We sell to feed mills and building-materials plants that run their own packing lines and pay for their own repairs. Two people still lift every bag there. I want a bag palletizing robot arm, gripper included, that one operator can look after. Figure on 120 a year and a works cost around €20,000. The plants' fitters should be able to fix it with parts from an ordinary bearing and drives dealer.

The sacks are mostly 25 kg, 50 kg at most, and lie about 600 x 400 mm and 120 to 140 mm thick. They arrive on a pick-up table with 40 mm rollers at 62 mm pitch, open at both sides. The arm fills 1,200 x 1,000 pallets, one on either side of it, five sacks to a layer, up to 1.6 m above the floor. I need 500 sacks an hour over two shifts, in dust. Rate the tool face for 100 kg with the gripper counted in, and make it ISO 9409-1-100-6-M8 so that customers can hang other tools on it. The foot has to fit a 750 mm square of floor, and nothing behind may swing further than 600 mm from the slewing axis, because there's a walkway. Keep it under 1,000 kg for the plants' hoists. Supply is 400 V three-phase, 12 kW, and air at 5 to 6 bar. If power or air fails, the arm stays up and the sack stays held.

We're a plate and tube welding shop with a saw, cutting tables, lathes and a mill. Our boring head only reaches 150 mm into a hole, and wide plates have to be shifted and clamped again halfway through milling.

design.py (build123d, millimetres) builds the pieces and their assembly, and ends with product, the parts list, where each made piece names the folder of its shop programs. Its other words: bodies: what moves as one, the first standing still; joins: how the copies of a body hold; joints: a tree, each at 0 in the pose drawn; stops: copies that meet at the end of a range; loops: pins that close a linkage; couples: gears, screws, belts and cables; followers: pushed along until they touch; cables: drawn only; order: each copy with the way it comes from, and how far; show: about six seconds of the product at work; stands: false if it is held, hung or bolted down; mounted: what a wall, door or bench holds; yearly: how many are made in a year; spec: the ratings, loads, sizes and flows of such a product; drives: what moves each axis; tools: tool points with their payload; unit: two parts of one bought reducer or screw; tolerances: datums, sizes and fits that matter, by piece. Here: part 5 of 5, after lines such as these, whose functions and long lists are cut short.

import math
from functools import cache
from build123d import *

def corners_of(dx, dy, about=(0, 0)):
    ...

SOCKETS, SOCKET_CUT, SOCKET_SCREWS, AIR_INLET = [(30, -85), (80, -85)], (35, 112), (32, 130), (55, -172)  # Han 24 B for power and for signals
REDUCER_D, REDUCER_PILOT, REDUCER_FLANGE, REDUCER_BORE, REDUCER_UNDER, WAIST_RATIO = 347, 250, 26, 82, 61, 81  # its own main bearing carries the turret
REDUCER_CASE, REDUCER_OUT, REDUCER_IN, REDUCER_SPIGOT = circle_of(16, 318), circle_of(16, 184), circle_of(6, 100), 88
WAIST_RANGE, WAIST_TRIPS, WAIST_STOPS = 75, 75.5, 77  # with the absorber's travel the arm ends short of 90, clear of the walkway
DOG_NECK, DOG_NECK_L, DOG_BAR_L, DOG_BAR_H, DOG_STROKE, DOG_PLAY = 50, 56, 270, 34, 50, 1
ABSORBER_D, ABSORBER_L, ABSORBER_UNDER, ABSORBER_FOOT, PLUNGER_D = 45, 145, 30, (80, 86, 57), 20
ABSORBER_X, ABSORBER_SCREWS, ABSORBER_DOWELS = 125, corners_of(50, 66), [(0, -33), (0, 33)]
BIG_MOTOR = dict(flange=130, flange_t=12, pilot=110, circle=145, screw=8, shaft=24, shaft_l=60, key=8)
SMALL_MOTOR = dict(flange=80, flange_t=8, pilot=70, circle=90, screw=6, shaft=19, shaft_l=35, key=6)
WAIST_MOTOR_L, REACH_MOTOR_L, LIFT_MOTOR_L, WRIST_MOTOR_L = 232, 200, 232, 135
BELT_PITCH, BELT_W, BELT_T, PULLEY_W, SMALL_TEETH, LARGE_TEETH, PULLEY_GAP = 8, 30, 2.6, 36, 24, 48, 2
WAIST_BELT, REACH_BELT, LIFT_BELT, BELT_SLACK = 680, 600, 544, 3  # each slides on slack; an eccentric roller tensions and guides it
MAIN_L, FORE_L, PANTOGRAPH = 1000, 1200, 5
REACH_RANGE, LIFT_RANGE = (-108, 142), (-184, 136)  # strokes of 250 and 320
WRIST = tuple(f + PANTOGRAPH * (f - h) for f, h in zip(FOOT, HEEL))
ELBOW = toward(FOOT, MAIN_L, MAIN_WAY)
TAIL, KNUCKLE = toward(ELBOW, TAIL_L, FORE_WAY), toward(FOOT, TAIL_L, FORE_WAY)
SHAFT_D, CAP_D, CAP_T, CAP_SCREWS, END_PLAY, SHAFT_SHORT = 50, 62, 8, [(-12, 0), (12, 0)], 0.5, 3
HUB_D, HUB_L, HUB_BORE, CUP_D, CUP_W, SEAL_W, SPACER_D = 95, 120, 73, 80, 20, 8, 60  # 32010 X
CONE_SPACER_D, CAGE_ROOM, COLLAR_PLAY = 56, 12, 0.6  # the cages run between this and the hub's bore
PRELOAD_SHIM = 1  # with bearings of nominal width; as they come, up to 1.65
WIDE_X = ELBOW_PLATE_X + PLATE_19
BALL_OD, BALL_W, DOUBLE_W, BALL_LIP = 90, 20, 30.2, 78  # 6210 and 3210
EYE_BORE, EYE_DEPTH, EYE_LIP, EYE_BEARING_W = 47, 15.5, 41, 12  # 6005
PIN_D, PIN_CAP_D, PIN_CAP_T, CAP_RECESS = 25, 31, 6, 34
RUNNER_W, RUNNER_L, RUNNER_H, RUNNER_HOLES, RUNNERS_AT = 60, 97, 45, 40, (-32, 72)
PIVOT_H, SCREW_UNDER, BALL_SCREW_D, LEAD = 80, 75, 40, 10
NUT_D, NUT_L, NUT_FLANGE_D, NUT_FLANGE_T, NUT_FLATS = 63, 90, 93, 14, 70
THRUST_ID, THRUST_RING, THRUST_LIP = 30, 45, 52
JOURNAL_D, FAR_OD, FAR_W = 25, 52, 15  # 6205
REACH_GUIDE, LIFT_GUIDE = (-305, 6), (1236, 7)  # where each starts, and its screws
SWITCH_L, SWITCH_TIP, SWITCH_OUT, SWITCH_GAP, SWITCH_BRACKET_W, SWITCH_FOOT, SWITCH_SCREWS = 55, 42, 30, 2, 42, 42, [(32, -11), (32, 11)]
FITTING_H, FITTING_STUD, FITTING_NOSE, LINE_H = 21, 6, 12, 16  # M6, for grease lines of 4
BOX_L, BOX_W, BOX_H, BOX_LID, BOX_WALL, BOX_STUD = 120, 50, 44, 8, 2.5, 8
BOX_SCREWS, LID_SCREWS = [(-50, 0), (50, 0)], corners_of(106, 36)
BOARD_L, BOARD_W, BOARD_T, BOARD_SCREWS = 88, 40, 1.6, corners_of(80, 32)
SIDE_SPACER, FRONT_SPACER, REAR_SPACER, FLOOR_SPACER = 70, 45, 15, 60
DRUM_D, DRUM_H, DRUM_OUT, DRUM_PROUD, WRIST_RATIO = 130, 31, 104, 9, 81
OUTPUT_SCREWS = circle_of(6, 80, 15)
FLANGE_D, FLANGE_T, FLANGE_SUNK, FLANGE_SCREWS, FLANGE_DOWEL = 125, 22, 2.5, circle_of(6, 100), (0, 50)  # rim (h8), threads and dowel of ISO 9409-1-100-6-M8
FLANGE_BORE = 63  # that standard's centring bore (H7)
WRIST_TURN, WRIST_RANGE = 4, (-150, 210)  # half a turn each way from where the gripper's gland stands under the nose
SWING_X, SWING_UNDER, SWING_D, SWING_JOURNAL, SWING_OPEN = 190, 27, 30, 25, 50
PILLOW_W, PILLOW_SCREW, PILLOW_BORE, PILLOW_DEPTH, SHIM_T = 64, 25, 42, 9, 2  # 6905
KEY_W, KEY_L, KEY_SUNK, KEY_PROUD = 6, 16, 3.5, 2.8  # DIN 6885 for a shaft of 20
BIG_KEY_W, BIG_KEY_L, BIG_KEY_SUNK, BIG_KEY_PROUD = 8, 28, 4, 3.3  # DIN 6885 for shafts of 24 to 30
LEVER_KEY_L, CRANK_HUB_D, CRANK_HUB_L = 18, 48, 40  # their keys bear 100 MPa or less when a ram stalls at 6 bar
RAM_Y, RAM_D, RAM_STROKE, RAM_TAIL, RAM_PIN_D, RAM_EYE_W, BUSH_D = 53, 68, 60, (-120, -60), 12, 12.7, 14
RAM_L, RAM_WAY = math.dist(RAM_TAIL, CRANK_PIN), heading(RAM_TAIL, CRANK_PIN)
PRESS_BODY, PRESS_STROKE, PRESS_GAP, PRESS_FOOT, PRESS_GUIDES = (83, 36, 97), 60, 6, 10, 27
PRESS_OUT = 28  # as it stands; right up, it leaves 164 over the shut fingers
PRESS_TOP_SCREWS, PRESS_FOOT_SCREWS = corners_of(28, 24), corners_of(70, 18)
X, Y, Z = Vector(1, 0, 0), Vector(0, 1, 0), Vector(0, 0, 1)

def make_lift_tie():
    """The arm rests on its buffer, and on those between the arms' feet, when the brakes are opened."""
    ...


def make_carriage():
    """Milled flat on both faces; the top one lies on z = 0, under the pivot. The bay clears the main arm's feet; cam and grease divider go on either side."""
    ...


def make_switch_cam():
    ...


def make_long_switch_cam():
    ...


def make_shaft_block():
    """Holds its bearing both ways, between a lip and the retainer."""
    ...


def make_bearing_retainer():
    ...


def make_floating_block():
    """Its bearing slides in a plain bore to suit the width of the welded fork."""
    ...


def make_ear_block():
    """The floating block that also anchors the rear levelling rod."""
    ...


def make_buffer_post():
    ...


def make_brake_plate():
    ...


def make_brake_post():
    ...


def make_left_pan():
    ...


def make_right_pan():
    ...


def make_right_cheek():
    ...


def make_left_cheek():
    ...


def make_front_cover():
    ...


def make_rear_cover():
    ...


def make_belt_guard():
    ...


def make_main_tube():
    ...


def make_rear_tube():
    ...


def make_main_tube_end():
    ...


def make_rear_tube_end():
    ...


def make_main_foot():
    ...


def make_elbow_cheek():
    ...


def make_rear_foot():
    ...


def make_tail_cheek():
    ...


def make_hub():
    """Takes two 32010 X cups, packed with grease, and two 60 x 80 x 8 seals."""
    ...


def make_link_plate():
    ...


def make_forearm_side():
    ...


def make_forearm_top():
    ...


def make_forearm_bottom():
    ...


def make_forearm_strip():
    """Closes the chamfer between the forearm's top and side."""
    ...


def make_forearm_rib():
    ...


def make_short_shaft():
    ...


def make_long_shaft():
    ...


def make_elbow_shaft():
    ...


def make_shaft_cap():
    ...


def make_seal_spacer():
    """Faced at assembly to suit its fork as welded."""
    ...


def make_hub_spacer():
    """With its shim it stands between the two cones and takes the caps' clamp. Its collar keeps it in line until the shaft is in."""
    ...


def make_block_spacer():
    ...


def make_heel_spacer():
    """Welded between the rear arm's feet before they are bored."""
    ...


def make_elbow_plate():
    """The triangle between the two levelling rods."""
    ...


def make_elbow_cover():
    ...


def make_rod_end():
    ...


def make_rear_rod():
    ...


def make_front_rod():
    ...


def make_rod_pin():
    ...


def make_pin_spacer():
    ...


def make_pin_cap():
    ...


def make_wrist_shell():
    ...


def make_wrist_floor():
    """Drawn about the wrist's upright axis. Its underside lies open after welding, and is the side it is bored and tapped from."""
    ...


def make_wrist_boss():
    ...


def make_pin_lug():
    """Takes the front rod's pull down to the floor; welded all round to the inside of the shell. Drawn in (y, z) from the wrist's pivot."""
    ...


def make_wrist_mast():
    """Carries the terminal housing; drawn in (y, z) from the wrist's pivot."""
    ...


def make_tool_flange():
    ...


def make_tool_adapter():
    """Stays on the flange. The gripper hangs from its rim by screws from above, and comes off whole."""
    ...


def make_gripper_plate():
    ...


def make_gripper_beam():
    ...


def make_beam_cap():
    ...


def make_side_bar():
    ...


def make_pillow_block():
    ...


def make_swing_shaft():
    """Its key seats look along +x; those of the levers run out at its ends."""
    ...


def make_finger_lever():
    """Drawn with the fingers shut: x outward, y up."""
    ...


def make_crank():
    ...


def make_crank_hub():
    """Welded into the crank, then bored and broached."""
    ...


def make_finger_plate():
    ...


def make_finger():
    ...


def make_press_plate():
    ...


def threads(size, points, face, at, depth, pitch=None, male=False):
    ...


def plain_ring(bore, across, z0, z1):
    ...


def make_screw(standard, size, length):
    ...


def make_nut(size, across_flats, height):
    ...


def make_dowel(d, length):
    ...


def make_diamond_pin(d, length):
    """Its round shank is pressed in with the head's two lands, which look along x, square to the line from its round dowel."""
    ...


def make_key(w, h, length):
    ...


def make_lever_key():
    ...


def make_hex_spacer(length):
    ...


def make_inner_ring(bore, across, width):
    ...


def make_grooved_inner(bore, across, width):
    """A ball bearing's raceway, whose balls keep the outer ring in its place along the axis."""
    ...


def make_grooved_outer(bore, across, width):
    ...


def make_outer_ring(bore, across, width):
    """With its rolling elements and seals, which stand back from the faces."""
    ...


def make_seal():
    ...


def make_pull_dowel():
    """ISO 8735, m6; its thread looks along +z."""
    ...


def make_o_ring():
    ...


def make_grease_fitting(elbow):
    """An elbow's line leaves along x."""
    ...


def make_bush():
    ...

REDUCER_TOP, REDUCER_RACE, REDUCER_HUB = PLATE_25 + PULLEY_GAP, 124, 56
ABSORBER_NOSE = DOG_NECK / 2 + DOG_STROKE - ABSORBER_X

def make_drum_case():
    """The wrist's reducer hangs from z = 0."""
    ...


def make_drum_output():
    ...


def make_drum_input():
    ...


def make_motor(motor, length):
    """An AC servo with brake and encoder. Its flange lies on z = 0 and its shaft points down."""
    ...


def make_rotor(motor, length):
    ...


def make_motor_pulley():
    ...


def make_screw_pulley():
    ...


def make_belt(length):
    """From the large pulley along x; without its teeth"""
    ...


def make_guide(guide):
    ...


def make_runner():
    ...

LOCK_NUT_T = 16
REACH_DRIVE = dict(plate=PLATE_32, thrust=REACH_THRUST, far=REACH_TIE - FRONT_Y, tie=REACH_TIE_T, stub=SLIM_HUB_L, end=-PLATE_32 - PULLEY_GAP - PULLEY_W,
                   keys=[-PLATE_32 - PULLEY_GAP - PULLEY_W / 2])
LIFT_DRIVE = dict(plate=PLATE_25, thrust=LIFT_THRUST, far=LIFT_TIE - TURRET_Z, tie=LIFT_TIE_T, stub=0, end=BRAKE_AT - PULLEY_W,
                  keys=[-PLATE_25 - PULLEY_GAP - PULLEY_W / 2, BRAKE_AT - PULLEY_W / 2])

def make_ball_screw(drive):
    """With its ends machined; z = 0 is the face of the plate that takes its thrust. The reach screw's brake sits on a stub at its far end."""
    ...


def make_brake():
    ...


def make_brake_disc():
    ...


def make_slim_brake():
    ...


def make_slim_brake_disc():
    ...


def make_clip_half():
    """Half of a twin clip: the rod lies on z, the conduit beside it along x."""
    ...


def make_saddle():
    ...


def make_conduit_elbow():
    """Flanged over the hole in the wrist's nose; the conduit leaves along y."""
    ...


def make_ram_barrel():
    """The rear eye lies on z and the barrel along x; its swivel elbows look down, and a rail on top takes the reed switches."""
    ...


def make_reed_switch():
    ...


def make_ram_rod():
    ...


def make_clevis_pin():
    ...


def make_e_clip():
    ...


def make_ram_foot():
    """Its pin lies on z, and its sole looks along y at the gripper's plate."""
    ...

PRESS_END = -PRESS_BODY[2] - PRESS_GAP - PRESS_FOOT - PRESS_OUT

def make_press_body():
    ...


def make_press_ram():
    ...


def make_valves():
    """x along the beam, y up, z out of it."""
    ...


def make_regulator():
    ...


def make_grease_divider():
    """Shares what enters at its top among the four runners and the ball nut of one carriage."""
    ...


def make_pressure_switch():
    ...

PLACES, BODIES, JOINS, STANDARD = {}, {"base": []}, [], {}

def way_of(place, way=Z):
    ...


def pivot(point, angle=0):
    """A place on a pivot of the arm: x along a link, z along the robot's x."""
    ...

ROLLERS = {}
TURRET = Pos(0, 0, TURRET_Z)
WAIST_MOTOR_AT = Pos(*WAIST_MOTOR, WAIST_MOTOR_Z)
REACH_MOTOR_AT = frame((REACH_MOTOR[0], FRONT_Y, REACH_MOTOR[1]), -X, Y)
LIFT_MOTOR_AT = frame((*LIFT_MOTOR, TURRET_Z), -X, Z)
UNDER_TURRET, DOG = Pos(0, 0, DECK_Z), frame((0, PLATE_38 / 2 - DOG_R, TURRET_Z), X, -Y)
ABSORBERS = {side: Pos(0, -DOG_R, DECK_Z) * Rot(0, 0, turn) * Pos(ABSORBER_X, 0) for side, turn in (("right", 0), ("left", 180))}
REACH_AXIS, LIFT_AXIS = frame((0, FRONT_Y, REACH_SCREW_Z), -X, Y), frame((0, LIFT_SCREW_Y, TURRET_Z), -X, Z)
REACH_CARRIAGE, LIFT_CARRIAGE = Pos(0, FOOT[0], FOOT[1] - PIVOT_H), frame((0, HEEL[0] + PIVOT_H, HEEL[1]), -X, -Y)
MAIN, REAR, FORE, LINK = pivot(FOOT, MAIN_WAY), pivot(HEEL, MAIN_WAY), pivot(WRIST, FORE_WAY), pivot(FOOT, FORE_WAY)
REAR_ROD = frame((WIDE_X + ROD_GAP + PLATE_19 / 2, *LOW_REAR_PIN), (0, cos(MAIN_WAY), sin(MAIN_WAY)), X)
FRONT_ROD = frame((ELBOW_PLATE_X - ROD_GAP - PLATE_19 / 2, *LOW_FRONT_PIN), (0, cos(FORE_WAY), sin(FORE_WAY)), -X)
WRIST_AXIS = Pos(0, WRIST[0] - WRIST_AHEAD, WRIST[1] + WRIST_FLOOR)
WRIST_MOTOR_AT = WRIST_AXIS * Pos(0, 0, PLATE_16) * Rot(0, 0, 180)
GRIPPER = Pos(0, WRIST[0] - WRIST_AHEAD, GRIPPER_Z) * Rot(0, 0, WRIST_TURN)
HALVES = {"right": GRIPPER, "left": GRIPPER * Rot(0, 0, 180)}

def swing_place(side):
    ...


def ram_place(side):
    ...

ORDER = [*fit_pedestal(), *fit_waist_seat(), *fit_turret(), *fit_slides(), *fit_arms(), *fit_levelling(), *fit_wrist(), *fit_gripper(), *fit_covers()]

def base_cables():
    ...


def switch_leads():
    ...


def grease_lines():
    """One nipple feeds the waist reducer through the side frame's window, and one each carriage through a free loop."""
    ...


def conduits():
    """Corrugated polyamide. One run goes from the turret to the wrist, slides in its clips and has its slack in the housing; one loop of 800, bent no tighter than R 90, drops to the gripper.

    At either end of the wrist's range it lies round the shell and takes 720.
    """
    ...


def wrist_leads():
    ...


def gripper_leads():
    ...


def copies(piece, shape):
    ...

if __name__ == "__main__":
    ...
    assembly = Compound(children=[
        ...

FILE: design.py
        *copies("Lift tie", make_lift_tie()),  # Lift tie
        *copies("Dowel 10x50", make_pull_dowel()),  # Dowel 10x50
        *copies("Slim brake", make_slim_brake()),  # Slim brake
        *copies("Slim brake disc", make_slim_brake_disc()),  # Slim brake disc
        *copies("Bearing 6205 inner", make_grooved_inner(JOURNAL_D, FAR_OD, FAR_W)),  # Bearing 6205 inner
        *copies("Bearing 6205 outer", make_grooved_outer(JOURNAL_D, FAR_OD, FAR_W)),  # Bearing 6205 outer
        *copies("Pin cap", make_pin_cap()),  # Pin cap
        *copies("Screw pulley", make_screw_pulley()),  # Screw pulley
        *copies("Reach motor", make_motor(BIG_MOTOR, REACH_MOTOR_L)),  # Reach motor
        *copies("Reach rotor", make_rotor(BIG_MOTOR, REACH_MOTOR_L)),  # Reach rotor
        *copies("Motor pulley", make_motor_pulley()),  # Motor pulley
        *copies("Reach belt", make_belt(REACH_BELT)),  # Reach belt
        *copies("Buffer post", make_buffer_post()),  # Buffer post
        *copies("Lift ball screw", make_ball_screw(LIFT_DRIVE)),  # Lift ball screw
        *copies("Lift motor", make_motor(BIG_MOTOR, LIFT_MOTOR_L)),  # Lift motor
        *copies("Lift rotor", make_rotor(BIG_MOTOR, LIFT_MOTOR_L)),  # Lift rotor
        *copies("Lift belt", make_belt(LIFT_BELT)),  # Lift belt
        *copies("Waist motor", make_motor(BIG_MOTOR, WAIST_MOTOR_L)),  # Waist motor
        *copies("Waist rotor", make_rotor(BIG_MOTOR, WAIST_MOTOR_L)),  # Waist rotor
        *copies("Brake post", make_brake_post()),  # Brake post
        *copies("Brake plate", make_brake_plate()),  # Brake plate
        *copies("Brake", make_brake()),  # Brake
        *copies("Brake disc", make_brake_disc()),  # Brake disc
        *copies("Runner", make_runner()),  # Runner
        *copies("Carriage", make_carriage()),  # Carriage
        *copies("Shaft block", make_shaft_block()),  # Shaft block
        *copies("Floating block", make_floating_block()),  # Floating block
        *copies("Bearing retainer", make_bearing_retainer()),  # Bearing retainer
        *copies("Switch cam", make_switch_cam()),  # Switch cam
        *copies("Long switch cam", make_long_switch_cam()),  # Long switch cam
        *copies("Port ring", make_o_ring()),  # Port ring
        *copies("Grease elbow", make_grease_fitting(True)),  # Grease elbow
        *copies("Grease fitting", make_grease_fitting(False)),  # Grease fitting
        *copies("Grease divider", make_grease_divider()),  # Grease divider
        *copies("Lift guide", make_guide(LIFT_GUIDE)),  # Lift guide
        *copies("Dowel 10x40", make_dowel(10, 40)),  # Dowel 10x40
        *copies("Diamond pin 10x40", make_diamond_pin(10, 40)),  # Diamond pin 10x40
        *copies("Ear block", make_ear_block()),  # Ear block
        *copies("Reach guide", make_guide(REACH_GUIDE)),  # Reach guide
        *copies("Link plate", make_link_plate()),  # Link plate
        *copies("Hub", make_hub()),  # Hub
        *copies("Hub spacer", make_hub_spacer()),  # Hub spacer
        *copies("Preload shim", plain_ring(SHAFT_D + 0.1, CONE_SPACER_D, 0, PRELOAD_SHIM)),  # Preload shim
        *copies("Roller bearing inner", make_inner_ring(SHAFT_D, CUP_D, CUP_W)),  # Roller bearing inner
        *copies("Roller bearing outer", make_outer_ring(SHAFT_D, CUP_D, CUP_W)),  # Roller bearing outer
        *copies("Lip seal", make_seal()),  # Lip seal
        *copies("Seal spacer", make_seal_spacer()),  # Seal spacer
        *copies("Rear tube", make_rear_tube()),  # Rear tube
        *copies("Rear tube end", make_rear_tube_end()),  # Rear tube end
        *copies("Rear foot", make_rear_foot()),  # Rear foot
        *copies("Tail cheek", make_tail_cheek()),  # Tail cheek
        *copies("Heel spacer", make_heel_spacer()),  # Heel spacer
        *copies("Rod pin", make_rod_pin()),  # Rod pin
        *copies("Main tube", make_main_tube()),  # Main tube
        *copies("Main tube end", make_main_tube_end()),  # Main tube end
        *copies("Main foot", make_main_foot()),  # Main foot
        *copies("Elbow cheek", make_elbow_cheek()),  # Elbow cheek
        *copies("Bearing 6210 inner", make_grooved_inner(SHAFT_D, BALL_OD, BALL_W)),  # Bearing 6210 inner
        *copies("Bearing 6210 outer", make_grooved_outer(SHAFT_D, BALL_OD, BALL_W)),  # Bearing 6210 outer
        *copies("Block spacer", make_block_spacer()),  # Block spacer
        *copies("Long shaft", make_long_shaft()),  # Long shaft
        *copies("Shaft cap", make_shaft_cap()),  # Shaft cap
        *copies("Short shaft", make_short_shaft()),  # Short shaft
        *copies("Forearm side", make_forearm_side()),  # Forearm side
        *copies("Forearm bottom", make_forearm_bottom()),  # Forearm bottom
        *copies("Forearm rib", make_forearm_rib()),  # Forearm rib
        *copies("Forearm top", make_forearm_top()),  # Forearm top
        *copies("Forearm strip", make_forearm_strip()),  # Forearm strip
        *copies("Elbow plate", make_elbow_plate()),  # Elbow plate
        *copies("Bearing 3210 inner", make_inner_ring(SHAFT_D, BALL_OD, DOUBLE_W)),  # Bearing 3210 inner
        *copies("Bearing 3210 outer", make_outer_ring(SHAFT_D, BALL_OD, DOUBLE_W)),  # Bearing 3210 outer
        *copies("Elbow shaft", make_elbow_shaft()),  # Elbow shaft
        *copies("Elbow cover", make_elbow_cover()),  # Elbow cover
        *copies("Rear rod", make_rear_rod()),  # Rear rod
        *copies("Rod end", make_rod_end()),  # Rod end
        *copies("Bearing 6005 inner", make_inner_ring(PIN_D, EYE_BORE, EYE_BEARING_W)),  # Bearing 6005 inner
        *copies("Bearing 6005 outer", make_outer_ring(PIN_D, EYE_BORE, EYE_BEARING_W)),  # Bearing 6005 outer
        *copies("Pin spacer", make_pin_spacer()),  # Pin spacer
        *copies("Clip half", make_clip_half()),  # Clip half
        *copies("Clip nut", make_nut(5, 8, 4.7)),  # Clip nut
        *copies("Front rod", make_front_rod()),  # Front rod
        *copies("Wrist shell", make_wrist_shell()),  # Wrist shell
        *copies("Wrist floor", make_wrist_floor()),  # Wrist floor
        *copies("Wrist boss", make_wrist_boss()),  # Wrist boss
        *copies("Pin lug", make_pin_lug()),  # Pin lug
        *copies("Wrist mast", make_wrist_mast()),  # Wrist mast
        *copies("Wrist reducer case", make_drum_case()),  # Wrist reducer case
        *copies("Wrist reducer output", make_drum_output()),  # Wrist reducer output
        *copies("Wrist reducer input", make_drum_input()),  # Wrist reducer input
        *copies("Wrist motor", make_motor(SMALL_MOTOR, WRIST_MOTOR_L)),  # Wrist motor
        *copies("Wrist rotor", make_rotor(SMALL_MOTOR, WRIST_MOTOR_L)),  # Wrist rotor
        *copies("Conduit elbow", make_conduit_elbow()),  # Conduit elbow
        *copies("Saddle", make_saddle()),  # Saddle
        *copies("Tool flange", make_tool_flange()),  # Tool flange
        *copies("Dowel 8x20", make_dowel(8, 20)),  # Dowel 8x20
        *copies("Diamond pin 8x20", make_diamond_pin(8, 20)),  # Diamond pin 8x20
        *copies("Tool adapter", make_tool_adapter()),  # Tool adapter
        *copies("Gripper plate", make_gripper_plate()),  # Gripper plate
        *copies("Press cylinder", make_press_body()),  # Press cylinder
        *copies("Press ram", make_press_ram()),  # Press ram
        *copies("Pressure switch", make_pressure_switch()),  # Pressure switch
        *copies("Gripper beam", make_gripper_beam()),  # Gripper beam
        *copies("Beam cap", make_beam_cap()),  # Beam cap
        *copies("Ram foot", make_ram_foot()),  # Ram foot
        *copies("Ram barrel", make_ram_barrel()),  # Ram barrel
        *copies("Ram rod", make_ram_rod()),  # Ram rod
        *copies("Reed switch", make_reed_switch()),  # Reed switch
        *copies("Side bar", make_side_bar()),  # Side bar
        *copies("Small key", make_key(KEY_W, KEY_W, KEY_L)),  # Small key
        *copies("Crank", make_crank()),  # Crank
        *copies("Crank hub", make_crank_hub()),  # Crank hub
        *copies("Crank key", make_key(BIG_KEY_W, 7, CRANK_HUB_L)),  # Crank key
        *copies("Lever key", make_lever_key()),  # Lever key
        *copies("Swing shaft", make_swing_shaft()),  # Swing shaft
        *copies("Crank bush", make_bush()),  # Crank bush
        *copies("Pillow block", make_pillow_block()),  # Pillow block
        *copies("Bearing 6905 inner", make_inner_ring(SWING_JOURNAL, PILLOW_BORE, PILLOW_DEPTH)),  # Bearing 6905 inner
        *copies("Bearing 6905 outer", make_outer_ring(SWING_JOURNAL, PILLOW_BORE, PILLOW_DEPTH)),  # Bearing 6905 outer
        *copies("Shim", plain_ring(SWING_JOURNAL, 35, 0, SHIM_T)),  # Shim
        *copies("Finger lever", make_finger_lever()),  # Finger lever
        *copies("Finger plate", make_finger_plate()),  # Finger plate
        *copies("Finger", make_finger()),  # Finger
        *copies("Clevis pin", make_clevis_pin()),  # Clevis pin
        *copies("E-clip", make_e_clip()),  # E-clip
        *copies("Valve block", make_valves()),  # Valve block
        *copies("Regulator", make_regulator()),  # Regulator
        *copies("Press plate", make_press_plate()),  # Press plate
        *copies("Hex spacer 70", make_hex_spacer(SIDE_SPACER)),  # Hex spacer 70
        *copies("Hex spacer 45", make_hex_spacer(FRONT_SPACER)),  # Hex spacer 45
        *copies("Hex spacer 60", make_hex_spacer(FLOOR_SPACER)),  # Hex spacer 60
        *copies("Hex spacer 15", make_hex_spacer(REAR_SPACER)),  # Hex spacer 15
        *copies("Belt guard", make_belt_guard()),  # Belt guard
        *copies("Right pan", make_right_pan()),  # Right pan
        *copies("Right cheek", make_right_cheek()),  # Right cheek
        *copies("Left pan", make_left_pan()),  # Left pan
        *copies("Left cheek", make_left_cheek()),  # Left cheek
        *copies("Front cover", make_front_cover()),  # Front cover
        *copies("Rear cover", make_rear_cover()),  # Rear cover
        *copies("Countersunk screw M5x16", make_screw("ISO10642", 5, 16)),  # Countersunk screw M5x16
        *copies("Countersunk screw M5x25", make_screw("ISO10642", 5, 25)),  # Countersunk screw M5x25
        *copies("Countersunk screw M6x20", make_screw("ISO10642", 6, 20)),  # Countersunk screw M6x20
        *copies("Countersunk screw M6x25", make_screw("ISO10642", 6, 25)),  # Countersunk screw M6x25
        *copies("Countersunk screw M8x20", make_screw("ISO10642", 8, 20)),  # Countersunk screw M8x20
        *copies("Countersunk screw M8x25", make_screw("ISO10642", 8, 25)),  # Countersunk screw M8x25
        *copies("Countersunk screw M8x70", make_screw("ISO10642", 8, 70)),  # Countersunk screw M8x70
        *copies("Set screw M6x10", make_screw("ISO4026", 6, 10)),  # Set screw M6x10
        *copies("Cap screw M4x10", make_screw("ISO4762", 4, 10)),  # Cap screw M4x10
        *copies("Cap screw M4x12", make_screw("ISO4762", 4, 12)),  # Cap screw M4x12
        *copies("Cap screw M4x16", make_screw("ISO4762", 4, 16)),  # Cap screw M4x16
        *copies("Cap screw M5x10", make_screw("ISO4762", 5, 10)),  # Cap screw M5x10
        *copies("Cap screw M5x12", make_screw("ISO4762", 5, 12)),  # Cap screw M5x12
        *copies("Cap screw M5x30", make_screw("ISO4762", 5, 30)),  # Cap screw M5x30
        *copies("Cap screw M5x35", make_screw("ISO4762", 5, 35)),  # Cap screw M5x35
        *copies("Cap screw M5x80", make_screw("ISO4762", 5, 80)),  # Cap screw M5x80
        *copies("Cap screw M6x20", make_screw("ISO4762", 6, 20)),  # Cap screw M6x20
        *copies("Cap screw M6x25", make_screw("ISO4762", 6, 25)),  # Cap screw M6x25
        *copies("Cap screw M6x40", make_screw("ISO4762", 6, 40)),  # Cap screw M6x40
        *copies("Cap screw M6x45", make_screw("ISO4762", 6, 45)),  # Cap screw M6x45
        *copies("Cap screw M6x65", make_screw("ISO4762", 6, 65)),  # Cap screw M6x65
        *copies("Cap screw M8x20", make_screw("ISO4762", 8, 20)),  # Cap screw M8x20
        *copies("Cap screw M8x25", make_screw("ISO4762", 8, 25)),  # Cap screw M8x25
        *copies("Cap screw M8x30", make_screw("ISO4762", 8, 30)),  # Cap screw M8x30
        *copies("Cap screw M8x55", make_screw("ISO4762", 8, 55)),  # Cap screw M8x55
        *copies("Cap screw M10x30", make_screw("ISO4762", 10, 30)),  # Cap screw M10x30
        *copies("Cap screw M10x40", make_screw("ISO4762", 10, 40)),  # Cap screw M10x40
        *copies("Cap screw M10x50", make_screw("ISO4762", 10, 50)),  # Cap screw M10x50
        *copies("Cap screw M10x80", make_screw("ISO4762", 10, 80)),  # Cap screw M10x80
        *copies("Cap screw M10x90", make_screw("ISO4762", 10, 90)),  # Cap screw M10x90
        *copies("Cap screw M12x35", make_screw("ISO4762", 12, 35)),  # Cap screw M12x35
        *copies("Cap screw M12x40", make_screw("ISO4762", 12, 40)),  # Cap screw M12x40
        *copies("Cap screw M12x50", make_screw("ISO4762", 12, 50)),  # Cap screw M12x50
        *copies("Cap screw M12x55", make_screw("ISO4762", 12, 55)),  # Cap screw M12x55
        *copies("Pan screw M3x6", make_screw("ISO7045", 3, 6)),  # Pan screw M3x6
        *copies("Button screw M4x16", make_screw("ISO7380", 4, 16)),  # Button screw M4x16
        *copies("Button screw M5x8", make_screw("ISO7380", 5, 8)),  # Button screw M5x8
        *copies("Button screw M5x10", make_screw("ISO7380", 5, 10)),  # Button screw M5x10
        *copies("Button screw M5x12", make_screw("ISO7380", 5, 12)),  # Button screw M5x12
        *copies("Cover screw", make_screw("ISO7380", 6, 12)),  # Cover screw
        *copies("Button screw M6x16", make_screw("ISO7380", 6, 16)),  # Button screw M6x16
        *copies("Button screw M8x30", make_screw("ISO7380", 8, 30)),  # Button screw M8x30
    ])

ORANGE, BLACK, SLATE, DARK, ZINC, ALUMINIUM, STAINLESS = "#c23a24 paint", "#1b1d1c paint", "#1c232b paint", "blackened steel", "zinc steel", "aluminium", "stainless steel"
S235, S355, C45, DC01, ALLOY, AL6061, INOX = "mild steel S235", "structural steel S355", "steel C45", "steel DC01", "alloy steel 42CrMo4", "aluminium 6061-T6", "stainless steel 304"

MADE = [
    (S235, BLACK, ["Base tube", "Anchor sleeve", "Corner post", "Middle post", "Pedestal rail", "Pedestal plate", "Cable bar", "Inlet plate", "Stop block"]),
    ("cast iron", BLACK, ["Waist seat"]),
    (S235, ORANGE, ["Turret plate", "Side frame", "Front plate", "Waist deck", "Cable guard", "Carriage", "Shaft block", "Floating block", "Ear block", "Main tube", "Rear tube", "Heel spacer",
                    "Main tube end", "Rear tube end", "Main foot", "Elbow cheek", "Rear foot", "Tail cheek", "Link plate", "Elbow plate", "Elbow cover", "Rod end", "Wrist shell",
                    "Wrist floor", "Wrist boss", "Pin lug", "Wrist mast", "Finger lever"]),
    (S355, ORANGE, ["Stop dog", "Dog keeper", "Reach tie", "Lift tie"]),
    (S235, SLATE, ["Hub", "Forearm side", "Forearm top", "Forearm bottom", "Forearm strip", "Forearm rib", "Rear rod", "Front rod"]),
    (S235, DARK, ["Nut bracket", "Brake plate", "Bearing retainer", "Switch cam", "Long switch cam", "Crank", "Crank hub"]),
    (S235, ZINC, ["Tool adapter"]),
    (C45, DARK, ["Deck post", "Brake post", "Buffer post", "Buffer seat", "Seal spacer", "Hub spacer", "Pin spacer", "Block spacer", "Swing shaft"]),
    (C45, ORANGE, ["Shaft cap", "Tool flange"]),
    (C45, ZINC, ["Pin cap"]),
    (ALLOY, "steel", ["Short shaft", "Long shaft", "Elbow shaft", "Rod pin"]),
    (DC01, ORANGE, ["Left pan", "Right pan", "Left cheek", "Right cheek", "Front cover", "Rear cover", "Belt guard"]),
    (DC01, ZINC, ["Switch bracket"]),
    (AL6061, ALUMINIUM, ["Gripper plate", "Gripper beam", "Side bar", "Pillow block"]),
    (INOX, STAINLESS, ["Finger", "Finger plate", "Press plate"]),
    ("acetal (POM)", "black plastic", ["Beam cap"]),
    ("FR4", "green plastic", ["Signal board"]),
]


def bought(name, finish="steel", material="steel", **more):
    return {"bought": name, "finish": finish, "material": material, **more}


def servo(name, rating, kilograms):
    unit = f"AC servo motor {rating} 3000 rpm with 24 V holding brake, PTC thermal protector and 23-bit absolute encoder"
    return {name + " motor": bought(unit, "black paint", grams=750 * kilograms), name + " rotor": bought(unit, grams=250 * kilograms)}


def two_rings(name, unit, grams=None, inner=0.3):
    if not grams:
        return {name + " inner": {"bought": unit}, name + " outer": {"bought": unit}}
    return {name + " inner": bought(unit, grams=round(inner * grams)), name + " outer": bought(unit, grams=round((1 - inner) * grams))}


def ball_screw(drive):
    sunk = drive["thrust"]["sunk"]
    lock = threads(THRUST_ID, [(0, 0)], "+z", -sunk, drive["plate"] + PULLEY_GAP - sunk, 1.5, True)
    return bought(BALL_SCREW, threads=lock + threads(8, [(0, 0)], "+z", drive["far"] + FAR_W + END_PLAY + drive["stub"], 18) + threads(8, [(0, 0)], "-z", drive["end"], 18))


def pulley(teeth, bore):
    return bought(f"timing pulley HTD {teeth}-8M-30, bore {bore} with keyway", DARK, threads=threads(6, [(0, PULLEY_W / 2)], "-x", -bore / 2 - 14, 14))


ABSORBER = "hydraulic shock absorber M45, 50 stroke, 2000 J emergency stop, spring return, on a foot"
SLIM_BRAKE = "slim spring-applied holding brake 120 x 28, 24 N m, 24 V 25 W"
WAIST_REDUCER, WRIST_REDUCER = "hollow cycloidal reducer 81:1, 1960 N m, 4900 peak, with sealed main bearing for 8800 N m", "cycloidal reducer 81:1, 167 N m, with output bearing and lip seal"
BALL_SCREW = "ball screw 40 x 10 with flanged six-circuit nut, Ca 86 kN, and wipers"
GUIDE, SAFETY_BRAKE = "linear guide HGR30 with HGH30CA blocks", "spring-applied holding brake size 12, 46 N m, 24 V 40 W"
TENSIONER = "eccentric belt tensioner 60 x 32, flanged, with sealed ball bearing"
RAM, PRESS, JUNCTION_BOX = "pneumatic cylinder 63 x 60 with clevis and two reed switches", "guided pneumatic cylinder 20 x 60", "junction box 120 x 50 x 52 IP65 with membrane grommets"

BOUGHT = {
    **{piece: {"bought": f"{standard} M{size}x{length}"} for piece, (standard, size, length) in STANDARD.items()},
    "Cover screw": {"bought": "ISO7380 M6x12", "finish": ORANGE},
    "Countersunk screw M8x25": {"bought": "ISO10642 M8x25", "finish": ORANGE},
    "Dowel 10x30": {"bought": "ISO2338 10x30"},
    "Countersunk screw M6x20": {"bought": "ISO10642 M6x20", "finish": DARK},
    "Dowel 10x40": {"bought": "ISO2338 10x40"},
    "Dowel 10x50": bought("hardened pull dowel ISO 8735 A 10 m6 x 50, tapped M6, with air flat", threads=threads(6, [(0, 0)], "+z", 50, 10)),
    "Port ring": {"bought": "ORING 7x1.5"},
    "Dowel 8x20": {"bought": "ISO2338 8x20"},
    "Diamond pin 10x30": bought("hardened diamond locating pin 10 x 30, shank s6, head 9.9"),
    "Diamond pin 10x40": bought("hardened diamond locating pin 10 x 40, shank s6, head 9.9"),
    "Diamond pin 8x20": bought("hardened diamond locating pin 8 x 20, shank s6, head 7.9"),
    "Washer M12": {"bought": "ISO7089 M12"},  # 300 HV
    "Switch nut": {"bought": "ISO4035 M12x1"},
    "Clip nut": {"bought": "ISO4032 M5"},
    "E-clip": {"bought": "DIN6799 9"},
    "Large key": bought("parallel key DIN 6885 A 8 x 7 x 28"),
    "Crank key": bought("parallel key DIN 6885 A 8 x 7 x 40"),
    "Lever key": bought("parallel key DIN 6885 B 8 x 7 x 18"),
    "Small key": bought("parallel key DIN 6885 A 6 x 6 x 16"),
    "Shim": bought("support ring DIN 988 25 x 35 x 2"),
    "Preload shim": bought("laminated steel shim ring 50 x 56, 2 thick, peeled to size in layers of 0.025"),
    "Crank bush": bought("plain bearing bush 12 x 14 x 12, PTFE lined"),
    "Clevis pin": bought("clevis pin 12 x 30 with groove"),
    "Ram foot": bought("clevis foot for a pneumatic cylinder, pin 12", ZINC),
    "Lock nut": bought("slotted precision lock nut M30 x 1.5, 45 x 16, with axial locking screws", DARK, threads=threads(THRUST_ID, [(0, 0)], "+z", LOCK_NUT_T, LOCK_NUT_T, 1.5)),
    **{f"Hex spacer {length}": bought(f"hexagon spacer M6 x {length}, male-female", ZINC, threads=threads(6, [(0, 0)], "+z", 0, 8, male=True) + threads(6, [(0, 0)], "+z", length, 12))
       for length in (FRONT_SPACER, REAR_SPACER, SIDE_SPACER, FLOOR_SPACER)},
    **two_rings("Bearing 6905", "ball bearing 6905-2RS, 25 x 42 x 9", 42),
    **two_rings("Bearing 6005", "BEARING 6005"),  # these two are the sealed 2RS kind
    **two_rings("Bearing 6205", "BEARING 6205"),
    **two_rings("Bearing 6210", "ball bearing 6210-2RS, 50 x 90 x 20", 460),
    **two_rings("Bearing 3210", "double-row angular contact ball bearing 3210-2RS, 50 x 90 x 30.2", 680),
    **two_rings("Roller bearing", "tapered roller bearing 32010 X, 50 x 80 x 20", 370),
    **two_rings("Reach thrust bearing", "flanged ball screw support bearing ZKLF 3080-2RS, 30 x 80 x 28, 60 degrees, preloaded and sealed, Ca 32 kN", 780, 0.22),
    **two_rings("Lift thrust bearing", "flanged ball screw support bearing ZKLF 30100-2RS, 30 x 100 x 38, 60 degrees, preloaded and sealed, Ca 65 kN", 1630, 0.15),
    "Lip seal": bought("radial shaft seal 60 x 80 x 8", "black rubber", "rubber NBR"),
    "Shock absorber": bought(ABSORBER, DARK, grams=3100, threads=threads(12, ABSORBER_SCREWS, "+z", 0, 28)),
    "Absorber plunger": bought(ABSORBER, grams=250),
    "Waist reducer case": bought(WAIST_REDUCER, DARK, grams=27000),
    "Waist reducer output": bought(WAIST_REDUCER, grams=25000, threads=threads(12, REDUCER_OUT, "-z", -REDUCER_UNDER, 26)),
    "Waist reducer input": bought(WAIST_REDUCER, grams=1100, threads=threads(6, REDUCER_IN, "+z", REDUCER_TOP, 15)),
    "Wrist reducer case": bought(WRIST_REDUCER, "light grey paint", grams=2600),
    "Wrist reducer output": bought(WRIST_REDUCER, grams=1300, threads=threads(6, OUTPUT_SCREWS, "-z", -DRUM_H - DRUM_PROUD, 13)),
    "Wrist reducer input": bought(WRIST_REDUCER, grams=200),
    **servo("Waist", "4 kW 12.7 N m", 15),
    **servo("Reach", "3 kW 9.55 N m", 12),
    **servo("Lift", "4 kW 12.7 N m", 15),
    **servo("Wrist", "750 W 2.39 N m", 3.2),
    "Motor pulley": pulley(SMALL_TEETH, BIG_MOTOR["shaft"]),
    "Screw pulley": pulley(LARGE_TEETH, JOURNAL_D),
    "Waist pulley": bought(f"timing pulley HTD {LARGE_TEETH}-8M-30, flange mounted", DARK),
    **{name + " belt": bought(f"timing belt HTD {length}-8M-30", "black rubber", "rubber CR") for name, length in (("Waist", WAIST_BELT), ("Reach", REACH_BELT), ("Lift", LIFT_BELT))},
    "Tensioner hub": bought(TENSIONER, grams=260),
    "Tensioner roller": bought(TENSIONER, grams=290),
    "Reach ball screw": ball_screw(REACH_DRIVE),
    "Lift ball screw": ball_screw(LIFT_DRIVE),
    "Ball nut": bought(BALL_SCREW, threads=threads(6, [(0, NUT_FLANGE_T / 2)], "+y", NUT_FLANGE_D / 2, 8)),
    "Reach guide": bought(GUIDE),
    "Lift guide": bought(GUIDE),
    "Runner": bought(GUIDE, grams=880, threads=threads(8, corners_of(RUNNER_HOLES, RUNNER_HOLES), "+z", RUNNER_H, 11)),
    "Brake": bought(SAFETY_BRAKE, DARK, grams=4800),
    "Brake disc": bought(SAFETY_BRAKE, grams=600),
    "Slim brake": bought(SLIM_BRAKE, DARK, grams=1700),
    "Slim brake disc": bought(SLIM_BRAKE, grams=250),
    "Buffer": bought("polyurethane buffer 20 x 20, 90 Shore A, M6", "black plastic", "TPU", threads=threads(6, [(0, 0)], "+z", 0, 10, male=True)),
    "Reach buffer": bought("polyurethane buffer 63 x 30, 90 Shore A, 220 J in 12 mm, on a steel base tapped M10", "yellow plastic", "TPU", threads=threads(10, [(0, 0)], "-z", 0, 13)),
    "Lift buffer": bought("polyurethane buffer 63 x 50, 90 Shore A, 370 J in 20 mm, on a steel base with M10 stud", "yellow plastic", "TPU", threads=threads(10, [(0, 0)], "+z", 0, 14, male=True)),
    "Switch": bought("inductive proximity switch M12, 4 mm, 24 V PNP", "nickel", "brass", grams=45, threads=threads(12, [(0, 0)], "+z", SWITCH_TIP, SWITCH_L, 1, True)),
    "Socket": bought("heavy-duty bulkhead socket Han 24 B, keyed, 500 V 40 A", "grey paint", "aluminium", grams=380),
    "Socket hood": bought("cable entry hood for Han 24 B with strain relief grommets", "black plastic", "PA6-GF30", threads=threads(4, corners_of(*SOCKET_SCREWS), "-z", 0, 10)),
    "Grommet": bought("slit push-in cable grommet 11 for 4.5", "black rubber", "rubber EPDM"),
    "Cable star": bought("slit multi-cable strain relief grommet 70", "black rubber", "rubber EPDM"),
    "Air inlet": bought("push-in bulkhead fitting 8 mm, M12", "nickel", "brass", threads=threads(12, [(0, 0)], "+z", 0, 20, male=True)),
    "Junction box": bought(JUNCTION_BOX, "light grey plastic", "PC", threads=threads(4, LID_SCREWS, "+z", BOX_H, 12) + threads(3, BOARD_SCREWS, "+z", BOX_STUD, 6)),
    "Junction box lid": bought("lid of the " + JUNCTION_BOX, "light grey plastic", "PC"),
    "Terminal housing": bought("heavy-duty connector with air module and M25 conduit gland, 500 V 10 A", "light grey paint", "aluminium", grams=350),
    "Clip half": bought("twin pipe clip 25/25, half", ZINC),
    "Conduit elbow": bought("flanged conduit elbow 25", ZINC, "aluminium"),
    "Saddle": bought("conduit saddle 25", ZINC),
    "Ram barrel": bought(RAM, ALUMINIUM, "aluminium", grams=1250),
    "Ram rod": bought(RAM, grams=650),
    "Reed switch": bought(RAM, "black plastic", "PC", grams=1),
    "Press cylinder": bought(PRESS, ALUMINIUM, "aluminium", grams=650, threads=threads(5, PRESS_TOP_SCREWS, "+z", 0, 14)),
    "Press ram": bought(PRESS, grams=400, threads=threads(5, PRESS_FOOT_SCREWS, "-z", PRESS_END, PRESS_FOOT)),
    "Valve block": bought("valve terminal, one double and one single solenoid 5/2 valve, 24 V 1 W, with piloted non-return valves", "light grey paint", "aluminium", grams=700),
    "Regulator": bought("filter regulator G1/4 with gauge and non-return valve", "light grey paint", "aluminium", grams=220),
    "Earth lug": bought("ring terminal earth lug M5, toothed", ZINC, "copper"),
    "Grease manifold": bought("grease manifold with three nipples", ALUMINIUM, "aluminium"),
    "Grease divider": bought("progressive grease divider with five outlets", ZINC),
    **{"Grease " + kind: bought(f"push-in grease {kind} M6 for 4 mm line, with sealing ring", "nickel", "brass", threads=threads(6, [(0, 0)], "+z", 0, FITTING_STUD, male=True)) for kind in ("elbow", "fitting")},
    "Pressure switch": bought("air pressure switch 24 V", "light grey plastic", "PC", grams=60),
}

def hinge(name, on, moves, place, axis=None, **more):
    return {"name": name, "type": "hinge", "on": on, "moves": moves, "at": place.position, "axis": axis or way_of(place), **more}


def slide(name, on, moves, place, axis, travel):
    return {"name": name, "type": "slide", "on": on, "moves": moves, "at": place.position, "axis": axis, "range": travel}


def loop(a, b, place):
    return {"between": [a, b], "at": place.position, "axis": way_of(place)}


def screw_force(motor_torque):
    """Newtons on a carriage, through the belt and a ball screw of 87% together."""
    return round(0.87 * motor_torque * LARGE_TEETH / SMALL_TEETH * math.tau / (LEAD / 1000), -2)


def waist_torque(motor_torque):
    """N m on the turret, through the belt and a reducer of 80% together."""
    return round(0.8 * motor_torque * LARGE_TEETH / SMALL_TEETH * WAIST_RATIO, -1)


def grip(stroke):
    return {side + " grip": stroke for side in HALVES}


product = {
    "name": "Bag palletizing robot",
    "yearly": 120,
    "pieces": {**{name: {"folder": name.lower().replace(" ", "_"), "material": material, "finish": finish} for material, finish, names in MADE for name in names}, **BOUGHT},
    "bodies": BODIES,
    "joins": JOINS,
    "joints": [
        hinge("waist", "base", "turret", TURRET, range=[-WAIST_RANGE, WAIST_RANGE]),
        hinge("waist input", "turret", "waist input", TURRET),
        hinge("waist rotor", "turret", "waist rotor", WAIST_MOTOR_AT),
        slide("stop dog", "turret", "stop dog", DOG, X, [-DOG_STROKE, DOG_STROKE]),
        *(slide(side + " plunger", "turret", side + " plunger", place * Pos(ABSORBER_NOSE, 0, -ABSORBER_UNDER), way_of(place, X), [0, DOG_STROKE]) for side, place in ABSORBERS.items()),
        # Links would meet in the four corners of these two ranges, so the stop circuit is closed only while one of the two field switches sees its cam.
        # In an end zone the controller keeps to 50 mm/s; more than that toward the end opens the stop circuit too, and the brakes stop the slide short of its buffer.
        slide("reach", "turret", "reach carriage", REACH_CARRIAGE, -Y, REACH_RANGE),
        hinge("reach screw", "turret", "reach screw", REACH_AXIS),
        hinge("reach rotor", "turret", "reach rotor", REACH_MOTOR_AT),
        slide("lift", "turret", "lift carriage", LIFT_CARRIAGE, Z, LIFT_RANGE),
        hinge("lift screw", "turret", "lift screw", LIFT_AXIS),
        hinge("lift rotor", "turret", "lift rotor", LIFT_MOTOR_AT),
        *(hinge(name + " roller", "turret", name + " roller", place) for name, place in ROLLERS.items()),
        hinge("foot", "reach carriage", "main arm", MAIN),
        hinge("elbow", "main arm", "forearm", pivot(ELBOW)),
        hinge("heel", "lift carriage", "rear arm", REAR),
        hinge("link foot", "main arm", "short link", LINK),
        hinge("elbow plate", "main arm", "elbow plate", pivot(ELBOW) * Pos(0, 0, WIDE_X)),
        hinge("rear rod foot", "reach carriage", "rear rod", REAR_ROD),
        hinge("wrist pivot", "forearm", "wrist", pivot(WRIST)),
        hinge("front rod head", "elbow plate", "front rod", FRONT_ROD * Pos(FORE_L, 0)),
        hinge("wrist", "wrist", "gripper", WRIST_AXIS, range=WRIST_RANGE),
        hinge("wrist rotor", "wrist", "wrist rotor", WRIST_MOTOR_AT),
        *(hinge(side + " swing", "gripper", side + " fingers", swing_place(side)) for side in HALVES),
        *(hinge(side + " ram eye", "gripper", side + " barrel", ram_place(side)) for side in HALVES),
        *(slide(side + " grip", side + " barrel", side + " piston", ram_place(side), way_of(ram_place(side), X), [0, RAM_STROKE]) for side in HALVES),
        slide("press", "gripper", "press plate", GRIPPER, -Z, [-PRESS_OUT, PRESS_STROKE - PRESS_OUT]),
    ],
    "loops": [
        loop("rear arm", "forearm", pivot(TAIL)),
        loop("short link", "rear arm", pivot(KNUCKLE)),
        loop("rear rod", "elbow plate", REAR_ROD * Pos(MAIN_L, 0)),
        loop("front rod", "wrist", FRONT_ROD),
        *(loop(side + " piston", side + " fingers", ram_place(side) * Pos(RAM_L, 0)) for side in HALVES),
    ],
    "couples": [
        {"follows": "waist input", "drive": "waist", "ratio": WAIST_RATIO, "between": ["Waist reducer input-1", "Waist reducer output-1"], "unit": True},
        {"follows": "waist rotor", "drive": "waist input", "between": ["Motor pulley-3", "Waist pulley-1"], "belt": "Waist belt-1"},
        {"follows": "reach screw", "drive": "reach", "ratio": 360 / LEAD, "between": ["Reach ball screw-1", "Ball nut-1"], "unit": True},
        {"follows": "reach rotor", "drive": "reach screw", "between": ["Motor pulley-1", "Screw pulley-1"], "belt": "Reach belt-1"},
        {"follows": "lift screw", "drive": "lift", "ratio": -360 / LEAD, "between": ["Lift ball screw-1", "Ball nut-2"], "unit": True},
        {"follows": "lift rotor", "drive": "lift screw", "between": ["Motor pulley-2", "Screw pulley-2"], "belt": "Lift belt-1"},
        *({"follows": name + " roller", "drive": name + " rotor", "between": [f"Tensioner roller-{k + 1}", f"Motor pulley-{motor}"], "belt": name.capitalize() + " belt-1", "crossed": True}
          for k, (name, motor) in enumerate((("waist", 3), ("reach", 1), ("lift", 2)))),
        {"follows": "wrist rotor", "drive": "wrist", "ratio": WRIST_RATIO, "between": ["Wrist reducer input-1", "Wrist reducer output-1"], "unit": True},
    ],
    "followers": [{"joint": side + " plunger", "between": [f"Absorber plunger-{k + 1}", "Stop dog-1"], "toward": -1} for k, side in enumerate(ABSORBERS)],
    "stops": [
        *({"joint": "stop dog", "at": s * DOG_STROKE, "between": ["Stop dog-1", f"Shock absorber-{k + 1}"]} for k, s in enumerate((1, -1))),
        {"joint": "reach", "at": REACH_RANGE[1], "between": ["Nut bracket-1", "Reach buffer-1"]},
        {"joint": "reach", "at": REACH_RANGE[0], "between": ["Nut bracket-1", "Reach buffer-2"]},
        {"joint": "lift", "at": LIFT_RANGE[0], "between": ["Nut bracket-2", "Lift buffer-1"]},
        {"joint": "lift", "at": LIFT_RANGE[1], "between": ["Nut bracket-2", "Lift buffer-2"]},
    ],
    "drives": [
        {"joint": "waist", "by": ["Waist motor-1", "Waist rotor-1"], "rated": waist_torque(12.7), "peak": waist_torque(2.5 * 12.7), "speed": 110, "brake": True},
        {"joint": "reach", "by": ["Reach motor-1", "Reach rotor-1"], "rated": screw_force(9.55), "peak": screw_force(2 * 9.55), "speed": 250, "brake": True},
        {"joint": "lift", "by": ["Lift motor-1", "Lift rotor-1"], "rated": screw_force(12.7), "peak": screw_force(2 * 12.7), "speed": 250, "brake": True},
        {"joint": "wrist", "by": ["Wrist motor-1", "Wrist rotor-1"], "rated": 155, "peak": 400, "speed": 220, "brake": True},
        *({"joint": side + " grip", "by": [f"Ram barrel-{k + 1}", f"Ram rod-{k + 1}"], "rated": 1550, "peak": 1870, "speed": 200} for k, side in enumerate(HALVES)),
        {"joint": "press", "by": ["Press cylinder-1", "Press ram-1"], "rated": 155, "peak": 185, "speed": 300},
    ],
    "tools": [{"on": "Tool flange-1", "at": GRIPPER.position, "payload_kg": 100}],  # gripper included
    # Supply, all from the control cabinet through the two sockets:
    #   400 V three-phase, 12 kW: four servo drives; waist and lift 12 A (30 A peak) and reach 9 A (27 A) on 4 x 2.5 mm2, wrist 2.5 A (7.5 A) on 4 x 0.75 mm2.
    #   24 V 8 A for brakes: each motor's holding brake on a pair in its power cable, each ball screw's brake on a lead of its own; all close without power.
    #   5 V 0.3 A from each drive to its absolute encoder, on a screened cable.
    #   24 V 1 A for signals, fused on each signal board: four end-zone and two field switches in the turret; on the gripper, three valve coils, the pressure switch,
    #   the two rams' shut reeds in series on one input and their open reeds in series on another.
    #   The waist's zero and limit switches go straight to the signal socket. Air, 6 bar: inlet, conduit, regulator, valves, cylinders; the finger valve keeps its place without power or air.
    #   Earth: a wire from the power socket to a stud on the pedestal and one on the turret, a core to each motor, and a wire from the wrist to the gripper.
    #   The cabinet fuses each rail. Its safety relay takes the torque off all drives and the 24 V off all brakes: for the two-channel stop buttons, the gate of the cell's fence,
    #   the waist's limit switches, both field switches off, and too much speed in an end zone. A key switch lets the arm be jogged back at 10 mm/s.
    "cables": [*base_cables(), *switch_leads(), *grease_lines(), *conduits(), *wrist_leads(), *gripper_leads()],
    "tolerances": {"Tool flange": {"features": [{"at": [d / 2, 0, FLANGE_T / 2], "size": fit} for d, fit in ((FLANGE_BORE, "H7"), (FLANGE_D, "h8"))]}},
    "order": ORDER,
    "stands": False,
    "mounted": BODIES["base"][:4],
    "show": [
        {"move": {"lift": 10, "press": -PRESS_OUT}, "seconds": 0.4},
        {"move": grip(RAM_STROKE), "seconds": 0.4},
        {"move": {"lift": -110, "press": 10}, "seconds": 0.8},
        {"move": {"waist": 58, "reach": 80, "wrist": -94}, "seconds": 1.3},
        {"move": {"lift": 110}, "seconds": 1.1},
        {"move": {**grip(0), "press": -PRESS_OUT}, "seconds": 0.4},
        {"move": {"lift": -60, "reach": 20}, "seconds": 0.9},
        {"move": {"waist": 0, "reach": 0, "lift": 0, "wrist": 0, "press": 0}, "seconds": 1.2},
    ],
    "spec": {"grams": 800000, "volts": 400, "watts": 12000, "mates": [["Tool flange-1", "PCD 100"]]},
}
